Our lifeboat stations and river patrols fly small camera drones over water, and most losses come from ditching. We will place a framework tender for a waterproof 7-inch long-range FPV quadcopter, flown through goggles.

1. Volume: 300 a year, ready to fly.
2. Water: IP67, in fresh and salt water. After ditching it must float upright, with its payload, until a boat collects it.
3. Payload: one action camera of 150 g. It has the usual two-finger hinge: fingers 3 mm thick, 6.2 mm apart centre to centre, 7.5 mm end radius, M5 bolt.
4. Pilot's camera: tilts by hand from level to at least 25 degrees up, and stays where it is set.
5. Power: 22.2 V six-cell packs with XT60 plugs, which our chargers serve. Crews change packs on the bank without tools.
6. Thrust: at least four times the take-off weight with payload, for gusts and quick stops.
7. Endurance: 15 minutes in the air on one pack, with payload.
8. Mass: at most 1.4 kg ready to fly, without payload.
9. Stowage: fits a locker space of 450 x 450 x 260 mm with propellers and antennas fitted.
10. Radio: works with our 5.8 GHz digital goggles and 915 MHz handsets, to 10 km in line of sight, and reports its satellite position.
11. Repair: station crews change propellers and landing gear with hand tools. Our workshop does the rest, so bought parts should be of common sizes.
12. Cost: a middle-priced product; price weighs as much as performance in the award.
13. Maker: a small-aircraft or electronics firm with milling, turning, routing, printing and board assembly, and suppliers for moulding, castings, sheet metal, stampings, composites, springs, textiles, rubber, foam and surface treatment.

# The design

**What the water asks for**

I start from mass, because it sets both thrust and flotation. I budget 1.23 kg ready to fly, so 1.38 kg with the action camera, or 13.5 N. It must displace more than 1.38 litres without relying on a sealed hull: one leak in a hull sinks the craft. So each electric unit is sealed by itself, the frame and motors flood, and foam does the floating. Two foam rods, 50 mm across and 222 mm long, give 0.87 litres. Battery, cases and plates bring the total to an estimated 1.47 litres.

To float upright, the foam must sit high and the battery low. The floats therefore lie on top of the frame, their axes 106 mm over the floor, and the pack hangs below with its middle at 32 mm. That decides where the rotors go. A 178 mm disc at a corner reaches to 26 mm from the centreline, so rotors and floats cannot share one side of the frame. Rotors on top with floats below would put the foam in the fast slipstream and the weight above the buoyancy. I hang the motors under the frame. The price is that the floats shade about a sixth of each disc, on the slower intake side.

The motors stand on a 230 mm square. Neighbouring discs clear by 52 mm, and the rotors sweep 408 mm against the locker's 450.

**One plate, and how far it bends**

Separate arms could be replaced singly, but each needs a clamped joint. I rout one plate, 260 x 258 x 5 mm, with diagonal arms, and pairs of rails that hold the floats' straps. A broken arm costs a frame.

The frame is carbon-epoxy laminate, with fibres along the arms. It costs more than phenolic, screens antennas and corrodes aluminium fittings in salt water. So a thin glass ply covers each face, varnish seals the edges and holes, and the plates that carry less are phenolic. An arm is 7.8 x 5 mm and about 120 mm long to its root. At 18 N the stress is 18 x 120 / (7.8 x 5² / 6) = 66 MPa, which phenolic would bear as well, at 100 or so. Stiffness decides: at 7 GPa the arm would rise about 18 mm at full thrust. With about 70 g at its tip it would swing at some 19 Hz, slow enough to trouble the flight controller. At some 50 GPa it rises 18 x 7 / 50 = 2.5 mm and swings at 19 x √(50 / 7) = 51 Hz.

The landing plate is carbon-epoxy too, 3 mm thick. In 2 mm phenolic its legs would see 27 MPa at their catch holes just standing, so a landing at four times the weight would use up the laminate, and a broken leg can tip the craft onto turning rotors. At 3 mm, a single leg that catches four times the 15.2 N of a craft at the mass limit sees 27 x (2 / 3)² x 4 x 4 x 15.2 / 13.5 = 216 MPa, under half of the 500 or so that it bears with fibres along the legs.

**Rotor and motor**

I estimate 18 N a rotor at 19,600 rpm and 0.22 N m. Hover with payload needs 3.4 N, so 0.22 x 3.4 / 18 = 0.04 N m. A direct-drive outrunner with a 28 x 7 mm stator, wound for 1,300 rpm a volt, gives 0.17 N m continuously and 0.26 at peak. A reducer would add gears to keep dry and gain nothing here. At 7.35 mN m an ampere the peak takes 35 A.

Twenty 0.35 mm sheets a stator make 24,000 laminations a year, enough for a stamping die. Motor bases and bell caps are turned from 6061, then milled. Two stainless 684 bearings carry the shaft. The shaft's collar passes the 18 N of thrust into the inner ring of the bearing at the bell's end, and a screw with an O-ring preloads the other. The bell pulls out once that screw is off, which matters for bearings that get wet. Propellers are moulded in both hands, in glass-filled nylon, which fills the 0.4 mm trailing edge.

**Sealed electronics**

The four-channel speed controller hangs under the frame in a milled aluminium tray. Soft pads carry its heat to the tray's floor, and compound covers the board and every solder joint. The XT60 pair is rated 60 A, and 120 A for moments, so the flight controller holds the total to 108 A. The flight controller is potted above the frame on grommets.

The video transmitter gives off 14 W, too much to bury in compound. It sits in a milled case with a finned lid. The lid closes metal to metal over a 1 mm O-ring in a 0.75 mm groove, a squeeze of 25%. Lid and case walls offer about 58 cm². In flight, at 60 W/m²K, that is 14 / (60 x 0.0058) = 40 K over the air. That takes some 10 m/s of wind. In a hover, at half the figure, it would be 80 K: hover cooling must be worked out, and the fins enlarged to suit.

In still air the case would climb far past its limit, since 14 / (10 x 0.0058) is 240 K, so the transmitter idles until take-off. The flight controller enforces that whenever the motors stand still. Only then does it cut the supply if a thermistor, glued under the case through a hole in the top plate, finds the case too hot to touch: in flight that would blind the pilot.

**A pod that floats on rubber**

Pilot's camera, video case and action-camera mount form one pod, joined by two 2 mm side plates, on four grommets and two nose dampers. Separate mounts would each need isolating, and the camera's lead would cross the gaps.

The camera turns on two M2 screws. A second pair, 5.5 mm above, runs in arc slots whose ends stop it at 0 and 30 degrees. Wave washers press with 16 N each. At a friction of 0.15 the upper pair alone holds 2 x 16 x 0.15 x 5.5 = 26 N mm. A 35 g camera, 5 mm off its pivot, needs 2.

The action camera sits 88 mm ahead of centre and moves the balance forward by 0.15 x 88 / 1.38 = 10 mm. The pack's middle lies 18 mm aft to take back part of that.

**Antennas and leads**

Sockets for the two 150 mm video antennas sit 112.5 mm over the floor. Upright, the tips would reach 262.5 mm and miss the locker. I splay them 28.5 degrees and lean them back 32, which brings them to 229 mm and stands them straighter in fast, nose-down flight. The 915 MHz dipole lies across the nose in bonded bushes. The antenna holder and other small shapes are printed in PETG: at 300 a year a mould for each would not pay.

Motor leads run under the arms, spliced in glue-lined sleeves, so a motor can be changed without opening the potting. The camera's lead has slack for the tilt, and the dipole's has one loop so that the pod lifts off.

**Assembly and the bank**

Motors, antenna holder, tray and flight controller go onto the frame first. The finished pod comes down 14 mm ahead of its place and slides back onto two coaxial plugs. The case is then leak-tested through a screw port. The belly plate, with the battery socket, follows.

Two hook-and-loop straps hold battery and landing plate together. Opening them and pulling the plug down frees the pack, and the landing plate with it. Feet snap on and release with a fingernail, floats are strapped, and propellers need one 8 mm spanner.

**Check against the brief**

- IP67: to be tested, unit by unit. Motors need rinsing after salt water. Being open, they cannot be dust-tight, as the 6 asks: whether sealed units suffice is still to be asked of the buyer.
- Floating with payload: to be tested. The estimate leaves only 0.09 litres, and the payload trims the nose down, so the floats must grow, and trim and righting be worked out. The waterline, estimated at 118 mm without payload, covers the control dipole at 99 mm, so this craft is collected and not flown off the water. The satellite receiver is covered too, so no new position can be counted on once it floats: both must move above the waterline.
- Payload and hinge: met; three prongs with 3.2 mm gaps, 6.2 mm apart, room for a 7.7 mm end radius, and an M5 bolt.
- Camera tilt: range met, 0 to 30 degrees; holding under vibration to be tested.
- 22.2 V, XT60, no tools: met.
- Thrust: estimated at 4 x 18 / 13.5 = 5.3 times the weight at peak. The payload loads the front pair more, so level flight leaves about 4.9 at peak and some 3.8 at rated torque; to be tested. The frame must pass a tethered test before I release full thrust.
- Endurance: missed. In hover 0.041 N m at 8,500 rpm is 37 W a rotor, so about 190 W with losses and the video unit, and 80% of a 1.8 Ah pack is 32 Wh: 10 minutes. A 3 Ah pack would add some 190 g, use up the spare buoyancy and still fall just short. The pack must pass 3 Ah, the floats grow with it and other pieces lose weight, to keep within 1.4 kg; the sizes have to be worked out together. At that limit peak thrust is still 4 x 18 / 15.2 = 4.7 times the weight, but some 4.3 in level flight, and 3.4 at rated torque. That is less than a tenth above the four asked for, so the thrust test needs the larger pack aboard. No sum yet takes off the floats' shade, which could use up that margin: its loss must be calculated, and propellers or motors enlarged if need be.
- Mass: 1.23 kg by the estimate with the 1.8 Ah pack, still to be proved on the scales. A 3 Ah pack alone makes that 1.23 + 0.19 = 1.42 kg, over the limit, so at least 20 g must then come off other pieces.
- Stowage: met, 408 x 408 x 229 mm.
- Radio: bands met, but goggles and handsets also need the same protocol: the buyer has yet to name their makes, and transmitter and receiver must match them. A satellite receiver in the antenna holder gives the position; 10 km to be tested, with the carbon frame, which screens antennas.
- Repair: met. Bearings and screws are of common sizes; the arc magnets are made to order, and need stocking. A motor change needs soldering, in the workshop.
- Volume: these processes suit 300 a year, but the hours are not added up. Cost: not costed. Both need a priced parts list and machine hours before the tender.

The larger pack, with the floats and the savings in weight that go with it, is not in the model that follows yet. It holds up release, for the 15 minutes.

design.py (build123d, millimetres) builds the pieces and their assembly, and ends with product, the parts list, where each made piece names the folder of its shop programs. Its other words: bodies: what moves as one, the first standing still; joins: how the copies of a body hold; joints: a tree, each at 0 in the pose drawn; stops: copies that meet at the end of a range; cables: drawn only; order: each copy with the way it comes from, and how far; show: about six seconds of the product at work; yearly: how many are made in a year; spec: the ratings, loads, sizes and flows of such a product; drives: what moves each axis; tools: tool points with their payload; balances: it walks, flies, swims or balances. Part 1 of 3:

FILE: design.py
"""Waterproof 7-inch long-range FPV quadcopter. The nose points to -y; left and right are as seen from the front."""

import math

from build123d import *


# ---------------------------------------------------------------- fasteners
M2_CLEAR, M25_CLEAR, M3_CLEAR, M5_CLEAR = 2.2, 2.7, 3.2, 5.3
PRESS, BEARING_PRESS = 0.03, 0.01  # interference of turned press fits
BOND = 0.04  # play of bonded round seats
SEAL_CORD, GROOVE_W, GROOVE_DEPTH, GROOVE_LAND = 1, 1.3, 0.75, 0.8  # O-rings between faces that seat on each other: squeezed 25%, the groove 80% full
WAFER_D, WAFER_H = 6, 0.8  # flat screw heads
SIDES = (-1, 1)
CORNERS = [(-1, -1), (1, -1), (1, 1), (-1, 1)]  # front left, front right, rear right, rear left

# ---------------------------------------------------------------- frame
FRAME_TOP, FRAME_T, EDGE_CHAMFER = 82, 5, 0.5
FRAME_UNDER = FRAME_TOP - FRAME_T
MOTOR_AT = 115  # from the centre, both ways: 325 diagonal
FRAME_X, FRAME_Y, FRAME_R = 130, 129, 8
ARM = 5.5  # half an arm's width, measured along x
WAIST = 27.5
RAIL_W, RAIL_SPAN = 5, 40
BRACE_Y, BRACE_W, BRACE_R = 112.5, 5.5, 630
CROSS_BAR = (50, 56)
MOTOR_BOLTS, MOTOR_VENT = 19, 7  # 28xx motor foot: four M3 on a 19 circle
STACK = 30.5  # standard board pattern
PRESS_NUT_HOLE, PRESS_NUT_H = 4.2, 1.5
HARNESS_SLOT_Y, HARNESS_SLOT = -26.5, (14, 7, 3)
UPPER_POSTS = [(-24, -27.5), (24, -27.5), (23, 20.5), (-23, 20.5)]
LOWER_POSTS = [(20.5 * i, 39.5 * j) for i, j in CORNERS]
POST_D, UPPER_POST_L, LOWER_POST_L = 5, 10, 18
STACK_HOLES = [(STACK / 2 * i, STACK / 2 * j) for i, j in CORNERS]
NOSE_HOLES, NOSE_HOLE_D = [(8 * i, -93.5) for i in SIDES], 6  # for the necks of the nose dampers
HOLDER_HOLES = [(10 * i, 33) for i in SIDES]

# ---------------------------------------------------------------- motor 2807, 1300 KV; z runs from its foot toward the propeller
FOOT_T, FOOT_ARM_W, FOOT_D, FOOT_HUB_D = 4, 6.5, 26, 16
STATOR_D, STATOR_BORE, STATOR_Z, STATOR_SEAT_D = 28, 12, 7, 14
LAMINATION_T, LAMINATIONS = 0.35, 20  # the thinnest stock sheet, for 2.6 kHz at full speed
STATOR_H = LAMINATIONS * LAMINATION_T
TEETH, TOOTH_W, YOKE_R, SHOE_R, SLOT_GAP = 12, 2.6, 7.8, 12.8, 1.6
STATOR_FLAT, STATOR_COAT = 5.5, 0.2  # a flat in the bore lines up the sheets' slots; epoxy insulates the stack from its wire
BEARING_BORE, BEARING_D, BEARING_W, BEARING_SHOULDER_D = 4, 9, 4, 7.6  # 684
TUBE_END = 15
BEARING_Z = (3, TUBE_END - BEARING_W)
BELL_D, RING_BORE, RING_Z, RING_H = 34, 31, 6, 10.5  # the ring's wall carries the magnets' flux under its knee
MAGNETS, MAGNET_ARC, AIR_GAP = 14, 19, 0.25
CAP_Z = STATOR_Z + STATOR_H
COMB_W, COMB_H, COMB_ANGLE = 1.6, 1.5, (MAGNET_ARC + 360 / MAGNETS) / 2  # teeth on the cap's spigot space the magnets
CAP_BORE, CAP_FLOOR, CAP_RIM, SEAT_D, SEAT_Z = 28.6, 16.8, 18.6, 13, 20.5
SPOKES, SPOKE_W, WINDOW_RADII = 6, 3, (7.5, 14)
SERRATIONS, SERRATION_W, SERRATION_DEPTH, SERRATION_RADII = 12, 1, 0.3, (3.8, 7.6)  # the propeller's hub beds into them
GATE_AT, RELIEF_D, RELIEF_DEPTH = 3.5, 9, 0.7  # the propeller's gate stands so far from the axis, and its vestige in a relief of the seat
STUD_D, STUD_END, STUD_THREAD_Z, COLLAR_D = 5, 34, 24.5, 7  # M5 propeller stud
ORING_CORD, ORING_GAP = 1, 0.8
SHAFT_END, SHAFT_THREAD = BEARING_Z[0] - ORING_GAP, 6.5
WIRE_D, WIRE_PITCH, SLEEVE_AT, SLEEVE_L, SLEEVE_WALL = 2, 2.4, 86, 40, 0.4
SPLICE_D, SPLICE_L, SPLICE_STAGGER = 2.8, 12, 13
SLEEVE_W, SLEEVE_H = 2 * WIRE_PITCH + SPLICE_D + 2 * SLEEVE_WALL, SPLICE_D + 2 * SLEEVE_WALL

# ---------------------------------------------------------------- propeller 7 x 3.5, three blades; z = 0 at the motor's seat
PROP_PITCH, BLADES, HUB_D, HUB_H, HUB_BORE = 88.9, 3, 13, 6.5, 5.1
HUB_DRAFT, HUB_CORE_W, HUB_CORE_H, BLADE_CAMBER, BLADE_STEEPEST = 0.7, 1.3, 4.5, 0.035, 0.44
# radius, leading edge, trailing edge, height of the chord's middle, thickness, thickness of the trailing edge; the root flares into the hub
BLADE_ROWS = [(4, 4.9, -4.9, -3.5, 3.9, 1.4), (7.5, 4.9, -4.9, -3.6, 3.7, 1.2), (12, 5.7, -5.7, -3.8, 3.2, 0.8), (19, 7.8, -7.6, -4.1, 2.6, 0.5), (29, 9.3, -8.9, -4.3, 2.1, 0.4),
              (43, 8.8, -8.2, -4.2, 1.7, 0.4), (58, 7.4, -6.8, -4.3, 1.4, 0.4), (72, 5.8, -5.3, -4.7, 1.15, 0.4), (83, 4.3, -4.1, -5.1, 1, 0.4), (89, 2.2, -3.4, -5.4, 0.9, 0.4)]
# a four-digit aerofoil: place on the chord, from 1 at the round nose to -1, and share of the thickness
AEROFOIL = [(1, 0), (0.95, 0.44), (0.8, 0.78), (0.4, 1), (-0.2, 0.76), (-0.6, 0.44), (-1, 0)]
ROTORS = ["front left", "front right", "rear right", "rear left"]
ROTOR_ANGLES = [-6, 188, -33, 217]

# ---------------------------------------------------------------- floats and straps
FLOAT_D, FLOAT_L, FLOAT_SINK = 50, 222, 1  # the straps draw the foam onto the motor pads
FLOAT_X, FLOAT_Z = FRAME_X - RAIL_SPAN / 2, FRAME_TOP + FLOAT_D / 2 - FLOAT_SINK
STRAP_W, STRAP_END_R, FLOAT_STRAP_T, BATTERY_STRAP_T = 20, 8, 2, 1.2
FLOAT_STRAPS_Y, BATTERY_STRAPS_Y = (-64, 58), (-9, 24)
FLOAT_BUCKLE_ANGLE = 161
BUCKLE_WIRE, BUCKLE_L, BUCKLE_W, BUCKLE_R, BUCKLE_GAP = 1.6, 26, 9.6, 3.2, 0.4

# ---------------------------------------------------------------- undercarriage
BELLY_T, BELLY_W, BELLY_R, BELLY_FRONT, BELLY_REAR = 2.5, 56, 7, -46, 93.5
BELLY_TOP = FRAME_UNDER - LOWER_POST_L
BELLY_UNDER = BELLY_TOP - BELLY_T
STRAP_SLOT_X, STRAP_SLOT_W = 19.8, 2.5
PAD_T, GRIP_T = 3, 1
LANDING_TOP, LANDING_T, LANDING_W, LANDING_L, LANDING_Y = 12, 3, 49, 78, 2.5
LEG_W, LEG_ROOT, LEG_ANGLE, LEG_IN_FOOT = 7, (38, 51.5), 45, 20  # the root of a foot, from the plate's centre
CATCH_AT, CATCH_D, CATCH_H = 3.5, 2.8, 0.7  # a ramp on a tongue under the foot rises into a hole in the leg
TONGUE_L, TONGUE_W, TONGUE_T, TONGUE_SLIT, FOOT_PLAY = 18, 4.4, 1, 0.7, 0.2
LIP_H, PRY_L, PRY_GAP = 1.4, 1.8, 0.9  # a fingernail goes between the leg and the tongue's lip, and draws the catch out
FOOT_L, FOOT_W, FOOT_H, FOOT_TOE_W = 28, 10.4, 14.4, 5
BATTERY_W, BATTERY_L, BATTERY_FRONT = 41, 80, -22
BATTERY_H = BELLY_UNDER - PAD_T - GRIP_T - LANDING_TOP
LEAD_D, LEAD_BEND = 4.2, 13  # 12 AWG
XT60_POLES, XT60_W, XT60_H, XT60_GRIP = 7.2, 16, 8, 8  # XT60 pair
XT60_Y, XT60_SLOT, XT60_DROP, XT60_FLANGE, XT60_WELL = 77, (17, 9, 1.2), 9.5, 3.5, 3  # the socket hangs through the belly plate, mouth down, behind the battery
XT60_PLUG_L, BOOT_WALL, BOOT_LAP, BOOT_TAIL, RUBBER_GRIP = 8, 1.2, 4, 3, 0.15
XT60_HOLES = [(11.5 * i, XT60_Y) for i in SIDES]
TAIL_HOLES = [(4.5 * i, 89) for i in SIDES]
TAIL_Y, TAIL_R, TAIL_W, TAIL_T = 102, 4.8, 16, 4

# ---------------------------------------------------------------- boards
BOARD_HOLE = 4
FC_W, FC_R, FC_T = 38, 3, 1.6
FC_SOCKETS = {"harness": (-4, 0, 8), "receiver": (6, 0, 4), "video": (-2, 90, 8), "satellite": (0, 180, 4)}  # place along the edge, turn from the front, ways
SOCKET_MOUTH, SOCKET_BODY, PLUG_L, PLUG_H = 18.2, (4.3, 3), 2, 2.8  # JST SH, 1 mm pitch; of a plug, what stands out of its socket
USB_MOUTH, USB_BODY, USB_H = (8.4, 2.6), (7.4, 9, 3.3), 1.7  # USB-C
BAROMETER_AT, PROCESSOR_AT, COIL_AT = (14.6, 7.4), (0.5, 0), (11.2, -8.6)
PROCESSOR_BODY, COIL_BODY = (10.4, 10.4, 1.7), (5.8, 5.6, 1.9)
FC_SKIN, FC_COVER, FC_UNDER, FC_CORNER_R = 0.4, 3.9, 2.4, 4.2  # potting beside, over and under the board, and room for a nut driver
GROMMET_D, GROMMET_H, FC_GROMMET_LIP = 6.5, 5, 2
FC_Z = FRAME_TOP + PRESS_NUT_H + FC_GROMMET_LIP
ESC_W, ESC_L, ESC_R, ESC_T, SPACER_L, SPACER_D = 46, 54, 3, 2.4, 10, 6
ESC_TOP = FRAME_UNDER - SPACER_L
PHASE_X, PHASE_ROWS = 20.5, (2.9, 8.7, 22.5)
SUPPLY_PADS = [(4.25 * i, 20) for i in SIDES]
CAPACITOR_PADS = [(8.6, -25.3), (8.6, -22.8)]
PHASE_PADS = [(i * PHASE_X, j * y) for i, j in CORNERS for y in PHASE_ROWS]
PHASE_RISE, PHASE_BEND, PHASE_HEADINGS = 2.9, 6, (60, 50, 20)  # each motor lead rises, and bends over the tray's rim, turned so far from the x axis
PHASE_HOLE, SUPPLY_HOLE, HARNESS_PADS_Y, HARNESS_PITCH, SIGNAL_D = 1.6, 4, -24.5, 1.5, 0.8
TRAY_Z, TRAY_H, TRAY_WALL, TRAY_GAP, TRAY_BOSS_D = 61.2, 12.8, 1.5, 0.5, 6
TRAY_BOSS_H = ESC_TOP - ESC_T - TRAY_Z
POTTING_TOP, M3_SINK = TRAY_H - 0.3, 6.72  # the stack screws lie flush, so that the battery straps slide under the tray
LEAD_Z, LEAD_GROMMET_D, LEAD_BARE = ESC_TOP + LEAD_D / 2, 6, 2  # the battery leads lie on their pads, bared so far each way, under 2.5 of potting
CAPACITOR_D, CAPACITOR_L, CAPACITOR_LEGS, CAPACITOR_LEG_D, BAY_W = 10, 25, 5, 0.6, 31  # it lies in a bay at the tray's front
CAPACITOR_AT = (-2, -(ESC_L + CAPACITOR_D) / 2 - 2 * TRAY_GAP, TRAY_Z + TRAY_WALL + 0.3 + CAPACITOR_D / 2)
SUPPRESSOR_AT, SUPPRESSOR_BODY = (6.2, -17.4), (3, 5.6, 2.6)  # SMA package
THERMAL_PAD, THERMAL_PAD_X, THERMAL_PAD_NOTCH = (9, 52, 1), 14, TRAY_BOSS_D + 0.4  # from each row of low switches to the tray's floor, clear of the leads' joints
RECEIVER, RECEIVER_AT = (20, 12, 4), (3, -48)
GPS = (28, 20, 8)

# ---------------------------------------------------------------- pod; heights from the frame's top
TOP_PLATE_T, TOP_GROMMET_LIP, TOP_PLATE_FRONT = 1.5, 2.5, -50
TOP_PLATE_H = UPPER_POST_L + TOP_GROMMET_LIP
CASE_H0 = TOP_PLATE_H + TOP_PLATE_T
POD_W, SIDE_T, GUARD_T = 26, 2, 1.6
SIDE_OUTLINE = [(-119.5, 8.5, 1.5), (-119.5, 18, 3), (-115, 26, 3), (-105, 32, 2), (-100, 30.5, 3), (-42, 30.5, 5), (-37, 33.5, 2), (-23, 33.5, 2.5),
                (-23, 14.5, 2.5), (-52, 14.5, 3), (-58, 9.5, 3), (-80, 8.5, 3), (-85, 4, 2), (-102, 4, 5)]
SIDE_WINDOW = [(-111, 9.5, 0.8), (-104, 20.5, 0.8), (-92, 23.5, 0.8)]
GILLS, GILL_FIRST, GILL_PITCH, GILL_W, GILL_L, GILL_H = 9, -76, 4.2, 1.6, 5, 19.8
GUARD_OUTLINE = [(-104, 33.5, 1), (-98, 34.5, 2), (-91, 32.2, 5), (-48, 32.2, 5), (-43, 35.5, 2), (-33.5, 35.5, 0.6), (-47, 22.5, 3), (-70, 22, 30), (-92, 23, 3)]
GUARD_SWELL = (-64, 26.5, 24, 7, 1.6)  # middle, length, height and rise of the bumper between the screws
CROSS_POSTS = [(-89, 26.3), (-79, 26.3), (-49.5, 26.3)]
CROSS_POST_D, CROSS_THREAD = 4.5, 6
LUG_HOLES = [(-28.5, 22.5), (-28.5, 30)]
NOSE_Y, NOSE_L, NOSE_H, DAMPER_H, NOSE_THREAD = -93.5, 15, 7, 3, 5
DAMPER_D, DAMPER_LIP, DAMPER_BORE, M3_WASHER = 8, 2, 4, (7, M3_CLEAR, 0.5)  # rubber over, in and under the frame; the screw tightens on a sleeve
NOSE_SIDE_HOLES = [(NOSE_Y + 4.75 * i, 7) for i in SIDES]
DIPOLE_AT, DIPOLE_L, DIPOLE_BODY_D, BUSH_D = (-86, 17), 152, 4.5, 7
MOUNT_OUTLINE = [(-100.5, 30.5, 0.6), (-99, 32.5, 1), (-93, 32.5, 2), (-88, 34.5, 2), (-42, 34.5, 1.5), (-42, 22.5, 0), (-94.5, 22.5, 0)]
MOUNT_DECK_W, MOUNT_WINDOWS = 20, [(4.4 * i, -61) for i in SIDES]
PRONG_AT, PRONG_R, PRONG_T, PRONG_GAP, PRONGS_W = (-88, 38.5), 7, 3, 3.2, 18  # action-camera standard: 3 prongs, 3.2 gaps, M5
PRONG_NUT_SINK, MOUNT_GRIP, MOUNT_BORE = 2.7, 0.08, 4.6  # the mount is so much wider than its standoffs are long, and the side plates clamp it; its bores print 0.1 small

# video unit and its case; z = 0 at the case's underside
VIDEO_UNIT, VIDEO_SCREWS = (30.5, 32.5, 14.5), 25.5  # O3-class module, M2 on a 25.5 square
VIDEO_HOLES = [(VIDEO_SCREWS / 2 * i, VIDEO_SCREWS / 2 * j) for i, j in CORNERS]
VIDEO_THREAD, HEAT_PAD_T, HEAT_PAD_GAP = 6, 1, 0.8  # the unit stands on the floor, on thermal paste; a soft pad takes up its height's scatter under the lid
CASE_W, CASE_L, CASE_R, CASE_FLOOR, CASE_WALL, INSIDE_R = 35, 40, 4, 2.3, 2, 3
CAVITY, CASE_H = (CASE_W - 2 * CASE_WALL, CASE_L - 2 * CASE_WALL), CASE_FLOOR + VIDEO_UNIT[2] + HEAT_PAD_GAP
FLOOR_SEAL_D, SEAL_WASHER = 4.5, (5, M2_CLEAR, 0.3)  # O-rings round the floor's screws, nylon washers under the lid's
LUG_FRONT, LUG_BACK, LUG_T, LUG_H = -32.5, -21, 5, 19.5
PORT_X, PORT_Y, PORT_L, PORT_THREAD, PORT_DRILL = 22.8, 1, 30, 4.8, 1.1
PORT, PORT_Z = (13.5, 7.5, 1.6), CASE_FLOOR + VIDEO_UNIT[2] / 2  # on the socket's axis; passes the USB-C overmould of 12.35 x 6.5
COVER_T, COVER_L, COVER_H, COVER_Z = 2, 29, 16, 8.4
COVER_HOLES = [(-10, -4.5), (11, -4.5), (11, 4.5)]
TEST_PORT, TEST_SEAL = (5, 8.4), (6, 3, 1.2)  # a sealed screw in the left wall, where the case is leak-tested
THERMISTOR, THERMISTOR_AT = (5, 2), (20, 9)  # width and height; it reaches the case's underside through the top plate
# each lead's plug goes straight through an opening into its socket; the opening is then filled with sealant
LEAD_WINDOW, SUPPLY_WINDOW_H, CAMERA_WINDOW_H, SEAL_BEAD = (10, 4.2), 5.4, 11.6, (0.5, 0.8)
SEAL_D, SEAL_H, REAR_SEALS_X = 4, 7, (-3, 3)
UNIT_PLUG, COAX_PLUG_D, UNIT_PLUG_L = (8, 2.8), 3.5, 5
LID_T, FINS, FIN_T, FIN_PITCH, FIN_H, FIN_L, LID_POCKET_D = 2, 11, 1, 3, 2.5, 40, 6
CROSS_CUTS = [9.5 * j for j in SIDES]
LID_GROOVE = tuple(size - k * GROOVE_LAND for size, k in ((CASE_W, 2), (CASE_L, 2), (CASE_R, 1)))  # outer edges of the O-rings' grooves
PORT_GROOVE = tuple(size + k * (GROOVE_LAND + GROOVE_W) for size, k in zip(PORT, (2, 2, 1)))
CAMERA_LEAD_D, VIDEO_LEAD_D, COAX_D = 2.5, 2, 1.8
DIPOLE_LOOP_AT, DIPOLE_LOOP_R = (-7, -68), 7.5  # a turn of the dipole's lead under the pod

# flight camera; the origin is its pivot, y is up in its view and z points along the lens
CAMERA_PIVOT, CAMERA_TILT, CAMERA_LOCK = (-114, 16.5), 30, 5.5
LENS_Y, LENS_D, LENS_BORE = 1.5, 15.6, 15.8
BEZEL_W, BEZEL_R, BEZEL_BACK, BEZEL_FRONT = 31.6, 7, 6, 11.5
HOOD_W, HOOD_R, HOOD_FLOOR, GLASS_D, GLASS_Z = 27, 5, 9.5, 11.6, 8.4
LENS_RING_D, LENS_RING_DEPTH = 19, 0.5
HOUSING_W, HOUSING_H, HOUSING_R, HOUSING_BACK = 25.9, 24, 3, -11
SENSOR, SENSOR_ROOM, SENSOR_FRONT = (21, 20), (21.6, 20.6), -3
CAMERA_BACK_T, CAMERA_THREAD, CAMERA_LEAD_AT = 1.5, 3.6, (3, 7.5)
CAMERA_PLUG_Z, WAVE_WASHER_T = HOUSING_BACK - CAMERA_BACK_T + CASE_WALL, 0.5

# video antennas
SMA_AT, ANTENNA_LEAN, ANTENNA_SPLAY = (11, 38, 30.5), 32, 28.5
SMA_D, SMA_PITCH, SMA_HOLE, SMA_HEX, SMA_WALL = 6.35, 0.706, 6.5, 8, 2.5  # SMA: 1/4-36 UNS
ANTENNA_L, ANTENNA_CAP_D, ANTENNA_CAP_L, STEM_D = 150, 15, 15, 3.6
COUPLING = (5.5, 13.5)
HOLDER_W, HOLDER_BOSS_D = 30, 12
HOLDER_OUTLINE = [(26, 0, 0), (26, 29, 2), (39, 32, 3), (46, 25, 3), (62, 8, 2), (62, 0, 0)]
HOLDER_VAULTS = [(13, 19, 42), (6, 9, 50)]  # width, eaves and rear end of the ways for the leads
GPS_AT, GPS_SLOPE, GPS_LEAD_H = (45, 11.2), 46.7, 7.5  # the middle of its underside
GPS_GROOVE, GPS_GROOVE_AT = (3, 2), 5  # its potted lead runs along this groove as it slides in from the right

BELOW, ABOVE = (Align.CENTER, Align.CENTER, Align.MAX), (Align.CENTER, Align.CENTER, Align.MIN)


# ================================================================ sketch helpers
def rounded(corners, within=None, outside=None):
    """A polygon through (x, y, corner radius), trimmed to or by other sketches."""
    with BuildSketch() as sketch:
        with BuildLine():
            Polyline([c[:2] for c in corners], close=True)
        make_face()
        if within:
            add(within, mode=Mode.INTERSECT)
        if outside:
            add(outside, mode=Mode.SUBTRACT)
        for x, y, radius in corners:
            if radius:
                fillet(sketch.vertices().sort_by_distance((x, y, 0))[0], radius)
    return sketch.sketch


def both_sides(half):
    """The corners of a right half, followed by their mirror images."""
    return half + [(-x, y, r) for x, y, r in reversed(half)]


def turned(profile):
    """A section through (radius, z), ready to revolve about z."""
    return Plane.XZ * rounded([(r, z, 0) for r, z in profile])


def polar(radius, angle):
    return radius * math.cos(math.radians(angle)), radius * math.sin(math.radians(angle))


def headings(wraps):
    """Directions of the straight runs of a strap that wraps circles (x, y, radius); a negative radius turns right."""
    return [math.degrees(math.atan2(b[1] - a[1], b[0] - a[0]) - math.asin((b[2] - a[2]) / math.dist(a[:2], b[:2]))) for a, b in zip(wraps, wraps[1:])]


def band(wraps, thickness):
    """The edge-on outline of that strap."""
    ways = headings(wraps)
    with BuildSketch() as sketch:
        with BuildLine():
            ends = []
            for offset in (thickness / 2, -thickness / 2):
                runs = [[Vector(c[:2]) + Vector(polar(c[2] + offset, way - 90)) for c in pair] for *pair, way in zip(wraps, wraps[1:], ways)]
                for run in runs:
                    Line(*run)
                for run, following, way in zip(runs, runs[1:], ways):
                    TangentArc(run[1], following[0], tangent=polar(1, way))
                ends.append((runs[0][0], runs[-1][1]))
            for pair in zip(*ends):
                Line(*pair)
        make_face()
    return sketch.sketch


def make_frame():
    inner_rail, outer_rail = FRAME_X - RAIL_SPAN, FRAME_X - RAIL_W
    bows = [Pos(0, j * (BRACE_Y + BRACE_R)) for j in SIDES]
    braces = [bow * Circle(BRACE_R + BRACE_W) for bow in bows]
    scallop = rounded([(-115.5, -133, 0), (115.5, -133, 0), (104, -112, 0), (-104, -112, 0)], within=bows[0] * Circle(BRACE_R))
    nose_window = rounded([(14, -BRACE_Y + 4, 6), (116, -116 - ARM, 4.5), (26.5, -26.5 - ARM, 5)], outside=braces[0])
    side_window = rounded([(WAIST, ARM - WAIST, 12), (inner_rail, ARM - inner_rail, 5), (inner_rail, inner_rail - ARM, 5), (WAIST, WAIST - ARM, 12)])
    rail_end = [(inner_rail + RAIL_W, inner_rail + RAIL_W - ARM, 4), (105, 105 - ARM, 6), (118, 105 - ARM, 4), (outer_rail, 116, 2)]
    rail_window = rounded(rail_end + [(x, -y, r) for x, y, r in reversed(rail_end)])
    tail_window = rounded([(20.5, CROSS_BAR[0], 2), (CROSS_BAR[0] - ARM, CROSS_BAR[0], 2), (27, 27 + ARM, 2.5)])
    rear_window = rounded(both_sides([(CROSS_BAR[1] - ARM, CROSS_BAR[1], 12), (116, 116 + ARM, 4.5)]), outside=braces[1])
    with BuildPart() as frame:
        with BuildSketch() as plan:
            RectangleRounded(2 * FRAME_X, 2 * FRAME_Y, FRAME_R)
            add([scallop, scallop.rotate(Axis.Z, 180)], mode=Mode.SUBTRACT)
            fillet([v for v in plan.vertices() if 100 < abs(v.X) < 115], 4)
            for window in (nose_window, side_window, rail_window, tail_window):
                add([window, window.mirror(Plane.YZ)], mode=Mode.SUBTRACT)
            add(rear_window, mode=Mode.SUBTRACT)
            RectangleRounded(18, 18, 4, mode=Mode.SUBTRACT)  # drains the board bay
            with Locations((0, HARNESS_SLOT_Y)):
                RectangleRounded(*HARNESS_SLOT, mode=Mode.SUBTRACT)
        extrude(amount=FRAME_T)
        chamfer(frame.edges().group_by(Axis.Z)[-1], EDGE_CHAMFER)
        with GridLocations(2 * MOTOR_AT, 2 * MOTOR_AT, 2, 2):
            Hole(MOTOR_VENT / 2)
            with PolarLocations(MOTOR_BOLTS / 2, 4):
                Hole(M3_CLEAR / 2)
        with Locations(*UPPER_POSTS, *LOWER_POSTS, *HOLDER_HOLES):
            Hole(M3_CLEAR / 2)
        with Locations(*NOSE_HOLES):
            Hole(NOSE_HOLE_D / 2)
        with Locations(*STACK_HOLES):
            Hole(PRESS_NUT_HOLE / 2)
    return frame.part


def make_top_plate():
    with BuildPart() as plate:
        extrude(rounded(both_sides([(13, TOP_PLATE_FRONT, 4), (28, -30.5, 4), (27, 25, 4)])), TOP_PLATE_T, dir=(0, 0, 1))
        with Locations(*UPPER_POSTS):
            Hole(BOARD_HOLE / 2)
        with Locations(THERMISTOR_AT):
            Hole(M5_CLEAR / 2)
        with Locations(*VIDEO_HOLES):
            Hole(M2_CLEAR / 2)
    return plate.part


def strap_slots():
    with BuildSketch() as slots:
        with Locations([(i * (STRAP_SLOT_X + STRAP_SLOT_W / 2), y) for i in SIDES for y in BATTERY_STRAPS_Y]):
            SlotCenterToCenter(STRAP_W + 0.5, STRAP_SLOT_W, rotation=90)
    return slots.sketch


def belly_plan():
    return rounded(both_sides([(BELLY_W / 2, BELLY_FRONT, BELLY_R), (BELLY_W / 2, 44, 20), (23, 62, 20), (23, 88, 6), (10, BELLY_REAR, 6)]))


def make_belly_plate():
    with BuildPart() as plate:
        with BuildSketch():
            add(belly_plan())
            add(strap_slots(), mode=Mode.SUBTRACT)
            with Locations((0, XT60_Y)):
                RectangleRounded(*XT60_SLOT, mode=Mode.SUBTRACT)  # battery socket
        extrude(amount=BELLY_T)
        with Locations(*LOWER_POSTS, *TAIL_HOLES):
            Hole(M3_CLEAR / 2)
        with Locations(*XT60_HOLES):
            Hole(M25_CLEAR / 2)
    return plate.part


def pad_plan():
    with BuildSketch() as plan:
        add(belly_plan())
        with Locations((0, BATTERY_FRONT + BATTERY_L + 3)):
            Rectangle(BELLY_W, BELLY_REAR, align=(Align.CENTER, Align.MIN), mode=Mode.SUBTRACT)
        with Locations([(i * BELLY_W / 2, y) for i in SIDES for y in BATTERY_STRAPS_Y]):
            RectangleRounded(BELLY_W - 2 * STRAP_SLOT_X, STRAP_W + 3, 1, mode=Mode.SUBTRACT)
    return plan.sketch


def make_battery_pad():
    with BuildPart() as pad:
        extrude(pad_plan(), PAD_T)
        with Locations(*LOWER_POSTS):
            Hole(3.25)  # room for the screw heads
    return pad.part


def make_grip_sheet():
    """Self-adhesive rubber: keeps the battery from sliding, and off the screw heads."""
    with BuildPart() as sheet:
        extrude(pad_plan(), GRIP_T)
        with Locations(*LOWER_POSTS):
            Hole(1.5)  # lets a hex key through
    return sheet.part


def make_landing_plate():
    root, along, across = Vector(LEG_ROOT), Vector(polar(1, LEG_ANGLE)), Vector(polar(LEG_W / 2, LEG_ANGLE + 90))
    outer, inner, tip, catch = root - across, root + across, along * LEG_IN_FOOT, root + along * CATCH_AT
    slope = math.tan(math.radians(LEG_ANGLE))
    quarter = [(LANDING_W / 2, outer.Y - (outer.X - LANDING_W / 2) * slope, 10), (outer.X, outer.Y, 0), (*tuple(outer + tip)[:2], 1.5),
               (*tuple(inner + tip)[:2], 1.5), (inner.X, inner.Y, 0), (inner.X - (inner.Y - LANDING_L / 2) / slope, LANDING_L / 2, 10)]
    with BuildPart() as plate:
        extrude(rounded(both_sides([(x, -y, r) for x, y, r in reversed(quarter)] + quarter)), LANDING_T, dir=(0, 0, 1))
        with GridLocations(2 * catch.X, 2 * catch.Y, 2, 2):
            Hole(M3_CLEAR / 2)
    return plate.part


def make_side_plate():
    """Drawn flat: x is the craft's y, and y the height over the frame."""
    with BuildPart() as plate:
        with BuildSketch():
            add(rounded(SIDE_OUTLINE))
            add(rounded(SIDE_WINDOW), mode=Mode.SUBTRACT)
            with Locations([(GILL_FIRST + k * GILL_PITCH, GILL_H) for k in range(GILLS)]):
                SlotOverall(GILL_L, GILL_W, rotation=90, mode=Mode.SUBTRACT)
            # the ends of this slot stop the camera's tilt
            SlotArc(Edge.make_circle(CAMERA_LOCK, Plane((*CAMERA_PIVOT, 0)), 90 - CAMERA_TILT, 90), M2_CLEAR, mode=Mode.SUBTRACT)
        extrude(amount=SIDE_T)
        with Locations(CAMERA_PIVOT, *NOSE_SIDE_HOLES):
            Hole(M2_CLEAR / 2)
        with Locations(*CROSS_POSTS):
            Hole(M25_CLEAR / 2)
        with Locations(*LUG_HOLES):
            Hole(M3_CLEAR / 2)
        with Locations(DIPOLE_AT):
            Hole(BUSH_D / 2)
    return plate.part


# ================================================================ standoffs and nose block
def standoff(diameter, length, thread):
    with BuildPart() as post:
        Cylinder(diameter / 2, length, align=ABOVE)
        chamfer(post.edges().filter_by(GeomType.CIRCLE), 0.2)
        Hole(thread / 2)
    return post.part


def make_upper_standoff():
    return standoff(POST_D, UPPER_POST_L, 3)


def make_lower_standoff():
    return standoff(POST_D, LOWER_POST_L, 3)


def make_cross_standoff():
    with BuildPart() as post:
        Cylinder(CROSS_POST_D / 2, POD_W, align=ABOVE)
        chamfer(post.edges().filter_by(GeomType.CIRCLE), 0.2)
        with Locations(Pos(0, 0, POD_W), Rot(180, 0, 0)):
            tapped(2.5, 0.45, CROSS_THREAD, 1.5)
    return post.part


def tapped(thread, pitch, depth, further):
    """Cuts a blind tapped hole down from the present locations; its drill goes further."""
    Cylinder(thread / 2, depth, align=BELOW, mode=Mode.SUBTRACT)
    Cylinder((thread - pitch) / 2, depth + further, align=BELOW, mode=Mode.SUBTRACT)


def make_nose_block():
    with BuildPart() as block:
        with BuildSketch():
            RectangleRounded(POD_W, NOSE_L, 1)
            RectangleRounded(8, NOSE_L - 5, INSIDE_R, mode=Mode.SUBTRACT)  # lightening
        extrude(amount=NOSE_H)
        with Locations([(x, y - NOSE_Y) for x, y in NOSE_HOLES]):
            Hole(1.5)  # M3
        with Locations([Pos(i * POD_W / 2, y - NOSE_Y, h - DAMPER_H) * Rot(0, 90 * i, 0) for i in SIDES for y, h in NOSE_SIDE_HOLES]):
            tapped(2, 0.4, NOSE_THREAD, 1.2)
    return block.part


# ================================================================ motor
def motor_foot_plan():
    with BuildSketch() as plan:
        Circle(FOOT_HUB_D / 2)
        for turn in (0, 90):
            RectangleRounded(FOOT_D, FOOT_ARM_W, 2.5, rotation=turn)
        fillet([v for v in plan.vertices() if math.hypot(v.X, v.Y) < FOOT_HUB_D / 2 + 0.1 and abs(v.X * v.Y) > 1], 2.2)
    return plan.sketch


def motor_base_profile():
    seat, tube, shoulder, lead = (BEARING_D - BEARING_PRESS) / 2, STATOR_BORE / 2 - BOND / 2, BEARING_SHOULDER_D / 2, 0.3
    outside = [(FOOT_D / 2 + 0.5, 0), (FOOT_D / 2 + 0.5, FOOT_T), (STATOR_SEAT_D / 2, FOOT_T), (STATOR_SEAT_D / 2, STATOR_Z), (tube, STATOR_Z), (tube, TUBE_END - lead), (tube - lead, TUBE_END)]
    inside = [(seat + lead, TUBE_END), (seat, TUBE_END - lead), (seat, BEARING_Z[1]), (shoulder, BEARING_Z[1]), (shoulder, BEARING_Z[0] + BEARING_W), (seat, BEARING_Z[0] + BEARING_W), (seat, lead), (seat + lead, 0)]
    return outside, inside


def make_motor_base():
    outside, inside = motor_base_profile()
    with BuildPart() as base:
        revolve(turned(outside + inside), Axis.Z)
        extrude(motor_foot_plan(), TUBE_END, mode=Mode.INTERSECT)
        with Locations((STATOR_FLAT - BOND, 0, STATOR_Z)):
            Box(STATOR_BORE, STATOR_BORE, TUBE_END, align=(Align.MIN, Align.CENTER, Align.MIN), mode=Mode.SUBTRACT)
        with PolarLocations(MOTOR_BOLTS / 2, 4):
            Hole(1.5)  # M3
    return base.part


def stator_slot():
    """Corners of the slot about +x, between two teeth; it runs out past the rim."""
    half = math.radians(180 / TEETH)
    flank = lambda along: (along * math.cos(half) + TOOTH_W / 2 * math.sin(half), along * math.sin(half) - TOOTH_W / 2 * math.cos(half))
    side = [(*flank(YOKE_R), 0.4), (*flank(SHOE_R), 0.4), (SHOE_R + 0.3, SLOT_GAP / 2, 0.25), (STATOR_D / 2 + 0.4, SLOT_GAP / 2, 0)]
    return side + [(x, -y, r) for x, y, r in reversed(side)]


def stator_bore():
    with BuildSketch() as bore:
        Circle(STATOR_BORE / 2)
        with Locations((STATOR_FLAT, 0)):
            Rectangle(STATOR_BORE, STATOR_BORE, align=(Align.MIN, Align.CENTER), mode=Mode.SUBTRACT)
    return bore.sketch


def stator_plan(slot, bore):
    with BuildSketch() as plan:
        Circle(STATOR_D / 2)
        add(bore, mode=Mode.SUBTRACT)
        with PolarLocations(0, TEETH, 180 / TEETH):
            add(slot, mode=Mode.SUBTRACT)
    return plan.sketch


def make_lamination():
    plan = stator_plan(rounded(stator_slot()), stator_bore())
    with BuildPart() as lamination:
        extrude(plan, LAMINATION_T, dir=(0, 0, 1))
    return lamination.part


def make_stator_coat():
    """Lines the slots and covers both ends of the stack; the bore, its seat and the pole faces stay bare. z = 0 at the middle of the stack."""
    slot, seat = rounded(stator_slot()), Circle(STATOR_SEAT_D / 2 + STATOR_COAT)
    coated, bare = stator_plan(offset(slot, -STATOR_COAT), seat), stator_plan(slot, stator_bore())
    with BuildPart() as coat:
        extrude(coated, STATOR_H / 2 + STATOR_COAT, both=True)
        extrude(bare, STATOR_H / 2, both=True, mode=Mode.SUBTRACT)
    return coat.part


def make_winding():
    """Twelve coils of enamelled wire and the ring of their links; z = 0 at the middle of the stack."""
    with BuildPart() as coil:
        for radius, across, over in ((YOKE_R + 0.5, 0.8, 1.2), (SHOE_R - 0.3, 1.7, 1.9)):
            with BuildSketch(Plane.YZ.offset(radius)):
                RectangleRounded(TOOTH_W + 2 * across, STATOR_H + 2 * over, across + 0.8)
        loft()
        fillet(coil.faces().sort_by(Axis.X)[-1].edges(), 0.9)
        Box(STATOR_D, TOOTH_W + 2 * STATOR_COAT, STATOR_H + 2 * STATOR_COAT, mode=Mode.SUBTRACT)
    with BuildPart() as winding:
        with PolarLocations(0, TEETH):
            add(coil.part)
        with BuildSketch(Plane.XY.offset(STATOR_H / 2 + STATOR_COAT)):
            Circle(YOKE_R + 0.9)
            Circle(YOKE_R - 0.4, mode=Mode.SUBTRACT)
        extrude(amount=0.7)
    return winding.part


def flux_ring_profile():
    inner, outer, lead = RING_BORE / 2, BELL_D / 2, 0.3
    return [(outer - lead, 0), (outer, lead), (outer, RING_H)], [(inner + lead, RING_H), (inner, RING_H - lead), (inner, 0)]


def make_flux_ring():
    outside, inside = flux_ring_profile()
    with BuildPart() as ring:
        revolve(turned(outside + inside), Axis.Z)
    return ring.part


def make_magnet():
    with BuildPart() as magnet:
        revolve(turned([(r, z) for r, z in ((STATOR_D / 2 + AIR_GAP, 0), (RING_BORE / 2 - BOND / 2, 0), (RING_BORE / 2 - BOND / 2, STATOR_H), (STATOR_D / 2 + AIR_GAP, STATOR_H))]), Axis.Z, MAGNET_ARC)
    return magnet.part


def bell_cap_profile():
    spigot, outer, shoulder, lead = (RING_BORE + PRESS) / 2, BELL_D / 2, RING_Z + RING_H, 0.3
    outside = [(spigot - lead, CAP_Z - COMB_H), (spigot - lead, CAP_Z), (spigot, CAP_Z + lead), (spigot, shoulder), (outer, shoulder), (outer, CAP_RIM - 0.6), (outer - 0.6, CAP_RIM), (SEAT_D / 2 + 0.7, SEAT_Z - 0.7), (SEAT_D / 2, SEAT_Z)]
    inside = [(STUD_D / 2, SEAT_Z), (STUD_D / 2, CAP_FLOOR), (CAP_BORE / 2, CAP_FLOOR), (CAP_BORE / 2, CAP_Z - COMB_H)]
    return outside, inside


def bell_window():
    half = math.radians(180 / SPOKES)
    edge = lambda along, side: (along * math.cos(half) + SPOKE_W / 2 * math.sin(half), side * (along * math.sin(half) - SPOKE_W / 2 * math.cos(half)), 1.6)
    near, far = WINDOW_RADII
    return rounded([edge(near + 0.5, -1), edge(far + 2, -1), edge(far + 2, 1), edge(near + 0.5, 1)], within=Circle(far))


def make_bell_cap():
    outside, inside = bell_cap_profile()
    window = bell_window()
    with BuildPart() as cap:
        revolve(turned(outside + inside), Axis.Z)
        with BuildSketch():
            with PolarLocations(0, SPOKES):
                add(window)
        extrude(amount=SEAT_Z, mode=Mode.SUBTRACT)
        with BuildSketch(Plane.XY.offset(SEAT_Z)), PolarLocations(sum(SERRATION_RADII) / 2, SERRATIONS):
            SlotCenterToCenter(SERRATION_RADII[1] - SERRATION_RADII[0], SERRATION_W)
        extrude(amount=-SERRATION_DEPTH, mode=Mode.SUBTRACT)
        with Locations((0, 0, SEAT_Z)):
            Hole(RELIEF_D / 2, RELIEF_DEPTH)
        with BuildSketch(Plane.XY.offset(CAP_Z)):
            Circle(BELL_D / 2)
            with PolarLocations(CAP_BORE / 2, MAGNETS, COMB_ANGLE):
                Rectangle(BELL_D - CAP_BORE, COMB_W, mode=Mode.SUBTRACT)
        extrude(amount=-COMB_H, mode=Mode.SUBTRACT)
    return cap.part


def motor_shaft_profile():
    journal, seat, stud, collar = BEARING_BORE / 2, (STUD_D + PRESS) / 2, STUD_D / 2, COLLAR_D / 2
    inner_ring = 2.75  # bears on the bearing's inner ring only
    return [(journal - 0.2, SHAFT_END), (journal, SHAFT_END + 0.2), (journal, TUBE_END), (inner_ring, TUBE_END), (inner_ring, TUBE_END + 0.6), (collar, TUBE_END + 0.6), (collar, CAP_FLOOR),
            (seat, CAP_FLOOR), (seat, SEAT_Z - 0.4), (stud, SEAT_Z), (stud, STUD_END - 0.6), (stud - 0.6, STUD_END)]


def make_motor_shaft():
    with BuildPart() as shaft:
        revolve(turned([(0, SHAFT_END), *motor_shaft_profile(), (0, STUD_END)]), Axis.Z)
        with Locations(Pos(0, 0, SHAFT_END) * Rot(180, 0, 0)):
            tapped(2.5, 0.45, SHAFT_THREAD, 1.5)
    return shaft.part


def ring(outside, bore, height):
    with BuildPart() as part:
        Cylinder(outside / 2, height, align=ABOVE)
        Hole(bore / 2)
    return part.part


def make_bearing_inner_ring():
    return ring(5.6, BEARING_BORE, BEARING_W)


def make_bearing_outer_ring():
    with BuildPart() as outer:
        Cylinder(BEARING_D / 2, BEARING_W, align=ABOVE)
        chamfer(outer.edges().filter_by(GeomType.CIRCLE), 0.3)
        Hole(2.9)
    return outer.part


def make_shaft_o_ring():
    with BuildPart() as o_ring:
        Torus((BEARING_BORE + ORING_CORD) / 2, ORING_CORD / 2)
    return o_ring.part


def make_wire_sleeve():
    """Bundles a motor's three leads over their staggered splices, each in a sleeve of its own: a motor is changed here, and the potting stays whole."""
    with BuildPart() as sleeve:
        with BuildSketch(Plane.YZ):
            SlotOverall(SLEEVE_W, SLEEVE_H)
            SlotOverall(SLEEVE_W - 2 * SLEEVE_WALL, SPLICE_D, mode=Mode.SUBTRACT)
        extrude(amount=SLEEVE_L / 2, both=True)
    return sleeve.part


# ================================================================ propellers
def camber_point(row, along):
    """(y, z) on a blade section's mean line; along is 1 at the leading edge and -1 at the trailing edge."""
    radius, lead, trail, height = row[:4]
    half = (lead - trail) / 2
    slope = min(PROP_PITCH / (2 * math.pi * radius), BLADE_STEEPEST)
    return trail + half * (1 + along), height + slope * half * along + 2 * half * BLADE_CAMBER * (1 - along**2)


def blade_section(row):
    thickest, edge = row[4:]
    thickness = lambda along, share: share * thickest if along > 0 else edge + share * (thickest - edge)
    upper, lower = [[Vector(camber_point(row, along)) + Vector(0, side * thickness(along, share) / 2) for along, share in AEROFOIL] for side in (1, -1)]
    from_nose = [math.sqrt(1 - along) for along, _ in AEROFOIL]
    with BuildSketch(Plane.YZ.offset(row[0])) as section:
        with BuildLine():
            add(Edge.make_spline(lower[:0:-1] + upper, parameters=[-run for run in from_nose[:0:-1]] + from_nose))
            Line(upper[-1], lower[-1])
        make_face()
    return section.sketch


def make_propeller_ccw():
    """Lifts when it turns anticlockwise, seen from above."""
    taper = HUB_H * math.tan(math.radians(HUB_DRAFT))
    with BuildPart() as blade:
        loft([blade_section(row) for row in BLADE_ROWS])
    with BuildPart() as propeller:
        Cone(HUB_D / 2 + taper, HUB_D / 2, HUB_H, rotation=(0, 0, 180 / BLADES), align=BELOW)
        with PolarLocations(0, BLADES):
            add(blade.part)
        Cone(HUB_BORE / 2 + taper, HUB_BORE / 2, HUB_H, align=BELOW, mode=Mode.SUBTRACT)
        with BuildSketch(Plane.XY.offset(-HUB_H)), PolarLocations(0, BLADES, 180 / BLADES):
            SlotArc(Edge.make_circle((HUB_D + HUB_BORE) / 4 + taper, Plane.XY, -8, 8), HUB_CORE_W)  # cores out the hub between the roots
        extrude(amount=HUB_CORE_H, taper=1, mode=Mode.SUBTRACT)
    return propeller.part


def make_propeller_cw():
    other_hand = make_propeller_ccw()
    with BuildPart() as propeller:
        add(other_hand)
        mirror(about=Plane.XZ, mode=Mode.REPLACE)
    return propeller.part


# ================================================================ floats, straps, feet
def make_float():
    with BuildPart() as foam:
        Cylinder(FLOAT_D / 2, FLOAT_L, align=ABOVE)
    return foam.part


def float_strap_wraps():
    """From the sewn end round the buckle, under both rails, over the float, through the buckle and back; the origin is the float's axis."""
    t = FLOAT_STRAP_T
    first, bend = FLOAT_D / 2 + t / 2, 1.5 * t
    second, folds = first + t + 0.2, first + bend + 0.1
    spread = math.degrees(math.asin((BUCKLE_W / 2 + t - BUCKLE_WIRE / 2) / folds))
    rail = (RAIL_SPAN / 2 - t, FRAME_UNDER + t - FLOAT_Z)
    return [(*polar(second + 0.4, 202), 0), (*polar(folds, FLOAT_BUCKLE_ANGLE + spread), -bend), (0, 0, first), (-rail[0], rail[1], bend), (*rail, bend),
            (0, 0, first), (*polar(folds, FLOAT_BUCKLE_ANGLE - spread), -bend), (0, 0, -second), (32, 15.5, 0)]


def battery_strap_wraps():
    """Round the landing plate and the battery, and through the belly plate's slots; the origin is on the landing plate's top."""
    t = BATTERY_STRAP_T
    bend, top, fold_x, middle = 1.5 * t, BELLY_TOP - LANDING_TOP - t, 26, 22
    folds = BUCKLE_W / 2 + t - BUCKLE_WIRE / 2
    low, high = (LANDING_W / 2 - t, t - LANDING_T), (STRAP_SLOT_X - t, top)
    return [(24, middle + 16, 0), (fold_x, middle + folds, -bend), (*high, bend), (-high[0], top, bend), (-low[0], low[1], bend), (*low, bend), (fold_x, middle - folds, -bend), (27.4, -1, 0)]


def strap(wraps, thickness):
    with BuildPart() as webbing:
        extrude(band(wraps, thickness), STRAP_W / 2, both=True)
        tip = [e for e in webbing.edges() if abs(e.length - thickness) < 0.01 and math.dist(tuple(e.center())[:2], wraps[-1][:2]) < 0.01]
        fillet(tip, STRAP_END_R)
    return webbing.part


def make_float_strap():
    return strap(float_strap_wraps(), FLOAT_STRAP_T)


def make_battery_strap():
    return strap(battery_strap_wraps(), BATTERY_STRAP_T)


def buckle_place(wraps):
    """The buckle lies between a strap's two folds."""
    a, b = [Vector(c[:2]) for c in wraps if c[2] < 0][:2]
    return Location(Plane((a + b) / 2, x_dir=(0, 0, 1), z_dir=Vector(0, 0, 1).cross(b - a)))


def make_buckle():
    x, y = BUCKLE_L / 2, BUCKLE_W / 2
    with BuildPart() as buckle:
        with BuildLine():
            FilletPolyline((BUCKLE_GAP / 2, -y), (x, -y), (x, y), (-x, y), (-x, -y), (-BUCKLE_GAP / 2, -y), radius=BUCKLE_R)
        with BuildSketch(Plane((BUCKLE_GAP / 2, -y, 0), z_dir=(1, 0, 0))):
            Circle(BUCKLE_WIRE / 2)
        sweep()
    return buckle.part


def make_foot():
    """x runs out along the leg from the foot's mouth; z = 0 is the floor."""
    side = rounded([(0, FOOT_H, 0), (FOOT_L, FOOT_H, 0), (FOOT_L + 0.8, 6, 6), (FOOT_L - 1, 0, 2), (FOOT_L - 7, 0, 2), (FOOT_L - 13, 5.5, 14), (0, 6.4, 0.5)])
    end = rounded(both_sides([(FOOT_W / 2, FOOT_H, 0), (FOOT_W / 2, 7, 4), (FOOT_TOE_W / 2, 0, 1)]))
    floor = LANDING_TOP - LANDING_T
    back, lip = floor - TONGUE_T, floor - TONGUE_T - LIP_H
    under_tongue = rounded([(-1, -1, 0), (TONGUE_L, -1, 0), (TONGUE_L, back, 1), (PRY_L + 2, back, 0), (PRY_L, lip, 0), (-1, lip, 0)])
    nail_notch = rounded([(0, floor, 0), (0, floor - PRY_GAP, 0), (PRY_L - PRY_GAP, floor - PRY_GAP, 0), (PRY_L, floor, 0)])
    with BuildPart() as catch:
        with Locations((CATCH_AT, 0, floor)):
            Cylinder(CATCH_D / 2, CATCH_H, align=ABOVE)
        ramp = [(CATCH_AT - CATCH_D / 2 - 0.1, floor, 0), (CATCH_AT + CATCH_D, floor, 0), (CATCH_AT + CATCH_D, floor + CATCH_H, 0), (CATCH_AT, floor + CATCH_H, 0)]
        extrude(Plane.XZ * rounded(ramp), CATCH_D, both=True, mode=Mode.INTERSECT)
    with BuildPart() as foot:
        extrude(Plane.XZ * side, FOOT_W, both=True)
        extrude(Plane.YZ * end, 2 * FOOT_L, both=True, mode=Mode.INTERSECT)
        with BuildSketch(Plane.XY.offset(floor)):
            Rectangle(2 * LEG_IN_FOOT, LEG_W + FOOT_PLAY)
        extrude(amount=LANDING_T + FOOT_PLAY, mode=Mode.SUBTRACT)
        extrude(Plane.XZ * under_tongue, TONGUE_W / 2 + TONGUE_SLIT, both=True, mode=Mode.SUBTRACT)
        with Locations((0, 0, lip)), GridLocations(0, TONGUE_W + TONGUE_SLIT, 1, 2):
            Box(2 * TONGUE_L, TONGUE_SLIT, floor - lip, align=ABOVE, mode=Mode.SUBTRACT)
        extrude(Plane.XZ * nail_notch, TONGUE_W / 2, both=True, mode=Mode.SUBTRACT)
        add(catch.part)
    return foot.part


# ================================================================ video case
def case_plan():
    side, front, port = CASE_W / 2, -CASE_L / 2, (PORT_Y - PORT_L / 2, PORT_Y + PORT_L / 2)
    lug = [(POD_W / 2 - LUG_T, front, INSIDE_R), (POD_W / 2 - LUG_T, LUG_FRONT, 1), (POD_W / 2, LUG_FRONT, 1), (POD_W / 2, front - 1.5, INSIDE_R), (side, front + 2, 2)]
    boss = [(side, port[0], INSIDE_R), (PORT_X, port[0], 1), (PORT_X, port[1], 1), (side, -front, 2)]
    return rounded(lug + boss + [(-side, -front, CASE_R)] + [(-x, y, r) for x, y, r in reversed(lug)])


def groove(length, width, radius):
    """The plan of an O-ring's groove, from its outer edge."""
    with BuildSketch() as plan:
        RectangleRounded(length, width, radius)
        RectangleRounded(length - 2 * GROOVE_W, width - 2 * GROOVE_W, radius - GROOVE_W, mode=Mode.SUBTRACT)
    return plan.sketch


def port_plane(height):
    return Plane((PORT_X, PORT_Y, height), x_dir=(0, 1, 0), z_dir=(1, 0, 0))

def make_video_case():
    port_groove = port_plane(PORT_Z) * groove(*PORT_GROOVE)
    with BuildPart() as case:
        extrude(case_plan(), LUG_H, dir=(0, 0, 1))
        with Locations((0, LUG_BACK, CASE_H)):
            Box(2 * CASE_W, 2 * CASE_L, LUG_H, align=(Align.CENTER, Align.MIN, Align.MIN), mode=Mode.SUBTRACT)
        with BuildSketch(Plane.XY.offset(CASE_FLOOR)):
            RectangleRounded(*CAVITY, INSIDE_R)
        extrude(amount=CASE_H, mode=Mode.SUBTRACT)
        with Locations(*VIDEO_HOLES):
            Hole(M2_CLEAR / 2)
        with Locations([(x, y, CASE_FLOOR) for x, y in VIDEO_HOLES]):
            Cylinder(FLOOR_SEAL_D / 2, GROOVE_DEPTH, align=BELOW, mode=Mode.SUBTRACT)
        with BuildSketch(port_plane(PORT_Z)):
            RectangleRounded(*PORT)  # reaches the USB socket and the card slot
        extrude(amount=-PORT_X / 2, mode=Mode.SUBTRACT)
        extrude(port_groove, -GROOVE_DEPTH, mode=Mode.SUBTRACT)
        with Locations([port_plane(COVER_Z).location * Pos(*at) for at in COVER_HOLES]):
            tapped(2.5, 0.45, PORT_THREAD, PORT_DRILL)
        with Locations(Pos(-CASE_W / 2, *TEST_PORT) * Rot(0, 90, 0)):
            Cylinder(1.5, CASE_WALL, align=ABOVE, mode=Mode.SUBTRACT)  # M3
        with Locations([Pos(0, y, h - CASE_H0) * Rot(0, 90, 0) for y, h in LUG_HOLES]):
            Cylinder(1.5, POD_W, mode=Mode.SUBTRACT)  # M3
        with BuildSketch(Plane.XZ.offset(CASE_L / 2)), Locations((0, SUPPLY_WINDOW_H), (0, CAMERA_WINDOW_H)):
            SlotOverall(*LEAD_WINDOW)
        extrude(amount=-CASE_WALL, mode=Mode.SUBTRACT)
        with Locations([Pos(x, CASE_L / 2, SEAL_H) * Rot(90, 0, 0) for x in REAR_SEALS_X]):
            Cylinder(SEAL_D / 2, CASE_WALL, align=ABOVE, mode=Mode.SUBTRACT)
    return case.part


def make_finned_lid():
    """Seats on the case's rim, metal to metal, with the O-ring in its groove."""
    rim_groove = groove(*LID_GROOVE)
    with BuildPart() as lid:
        with BuildSketch() as plan:
            RectangleRounded(CASE_W, CASE_L, CASE_R)
        extrude(amount=LID_T)
        with BuildSketch(Plane.XY.offset(LID_T)):
            with GridLocations(FIN_PITCH, 0, FINS, 1):
                Rectangle(FIN_T, FIN_L)
            add(plan.sketch, mode=Mode.INTERSECT)
            with Locations([(x + math.copysign(LID_POCKET_D, x), y) for x, y in VIDEO_HOLES]):
                SlotCenterToCenter(2 * LID_POCKET_D, LID_POCKET_D, mode=Mode.SUBTRACT)  # room for the screw heads
            with Locations([(0, y) for y in CROSS_CUTS]):
                Rectangle(CASE_W, FIN_PITCH - FIN_T, mode=Mode.SUBTRACT)
        extrude(amount=FIN_H)
        extrude(rim_groove, GROOVE_DEPTH, mode=Mode.SUBTRACT)
        with Locations(*VIDEO_HOLES):
            Hole(M2_CLEAR / 2)
    return lid.part


def flat_piece(length, width, radius, thickness, holes, hole):
    with BuildPart() as piece:
        with BuildSketch():
            RectangleRounded(length, width, radius)
        extrude(amount=thickness)
        with Locations(*holes):
            Hole(hole / 2)
    return piece.part


def seated_o_ring(length, width, radius):
    """An O-ring as it lies in that groove; z = 0 on the face that it seals."""
    path = RectangleRounded(length - GROOVE_W, width - GROOVE_W, radius - GROOVE_W / 2).wire().moved(Pos(0, 0, GROOVE_DEPTH / 2))
    with BuildPart() as o_ring:
        with BuildSketch(Plane(path @ 0, z_dir=path % 0)):
            Circle(SEAL_CORD / 2)
        sweep(path=path)
    return o_ring.part


def make_lid_gasket():
    return seated_o_ring(*LID_GROOVE)


def make_port_gasket():
    return seated_o_ring(*PORT_GROOVE)


def make_floor_o_ring():
    with BuildPart() as o_ring:
        Torus((2 + SEAL_CORD) / 2, SEAL_CORD / 2)
    return o_ring.part


def make_heat_pad():
    """Carries the video unit's heat into the lid, at 0.15 K a watt."""
    return flat_piece(VIDEO_UNIT[0] - 1, VIDEO_UNIT[1] - 1, INSIDE_R, HEAT_PAD_T, VIDEO_HOLES, M2_CLEAR)


def make_port_cover():
    with BuildPart() as cover:
        with BuildSketch():
            RectangleRounded(COVER_L, COVER_H, 2.5)
        extrude(amount=COVER_T)
        chamfer(cover.edges().group_by(Axis.Z)[-1], EDGE_CHAMFER)
        with Locations(*COVER_HOLES):
            Hole(M25_CLEAR / 2)
    return cover.part


def make_video_unit():
    with BuildPart() as unit:
        with BuildSketch():
            RectangleRounded(*VIDEO_UNIT[:2], INSIDE_R)
        extrude(amount=VIDEO_UNIT[2])
        with Locations([Pos(x, y, z) * Rot(turn, 0, 0) for x, y in VIDEO_HOLES for z, turn in ((0, 0), (VIDEO_UNIT[2], 180))]):
            Cylinder(1, VIDEO_THREAD, align=ABOVE, mode=Mode.SUBTRACT)  # M2, blind
        with BuildSketch(Plane.XZ.offset(CAVITY[1] / 2)), Locations([(0, h - CASE_FLOOR) for h in (SUPPLY_WINDOW_H, CAMERA_WINDOW_H)]):
            Rectangle(*UNIT_PLUG)  # sockets of the supply lead and the camera lead
        extrude(amount=-UNIT_PLUG_L, mode=Mode.SUBTRACT)
        with Locations([Pos(x, CAVITY[1] / 2, SEAL_H - CASE_FLOOR) * Rot(90, 0, 0) for x in REAR_SEALS_X]):
            Cylinder(COAX_PLUG_D / 2, UNIT_PLUG_L, align=ABOVE, mode=Mode.SUBTRACT)  # MMCX antenna sockets
        with BuildSketch(Plane((VIDEO_UNIT[0] / 2, PORT_Y, VIDEO_UNIT[2] / 2), x_dir=(0, 1, 0), z_dir=(1, 0, 0))):
            SlotOverall(*USB_MOUTH)
        extrude(amount=-6, mode=Mode.SUBTRACT)
    return unit.part


def make_unit_plug():
    """z = 0 at its back, where the lead leaves."""
    with BuildPart() as plug:
        Box(UNIT_PLUG[0] + PRESS, UNIT_PLUG[1] + PRESS, UNIT_PLUG_L, align=BELOW)
    return plug.part


def make_thermistor():
    """z = 0 on the case's underside."""
    with BuildPart() as thermistor:
        Cylinder(THERMISTOR[0] / 2, THERMISTOR[1], align=BELOW)
    return thermistor.part


def make_coax_plug():
    with BuildPart() as plug:
        Cylinder((COAX_PLUG_D + PRESS) / 2, UNIT_PLUG_L, align=BELOW)
    return plug.part


def cable_seal(opening, lead_d):
    """Sealant as it sets round a lead: z = 0 on the plug's back; it fills the opening, and a bead laps the wall outside."""
    bead = offset(opening, SEAL_BEAD[0])
    with BuildPart() as seal:
        extrude(opening, CASE_WALL)
        extrude(Plane.XY.offset(CASE_WALL) * bead, SEAL_BEAD[1])
        Hole(lead_d / 2)
    return seal.part
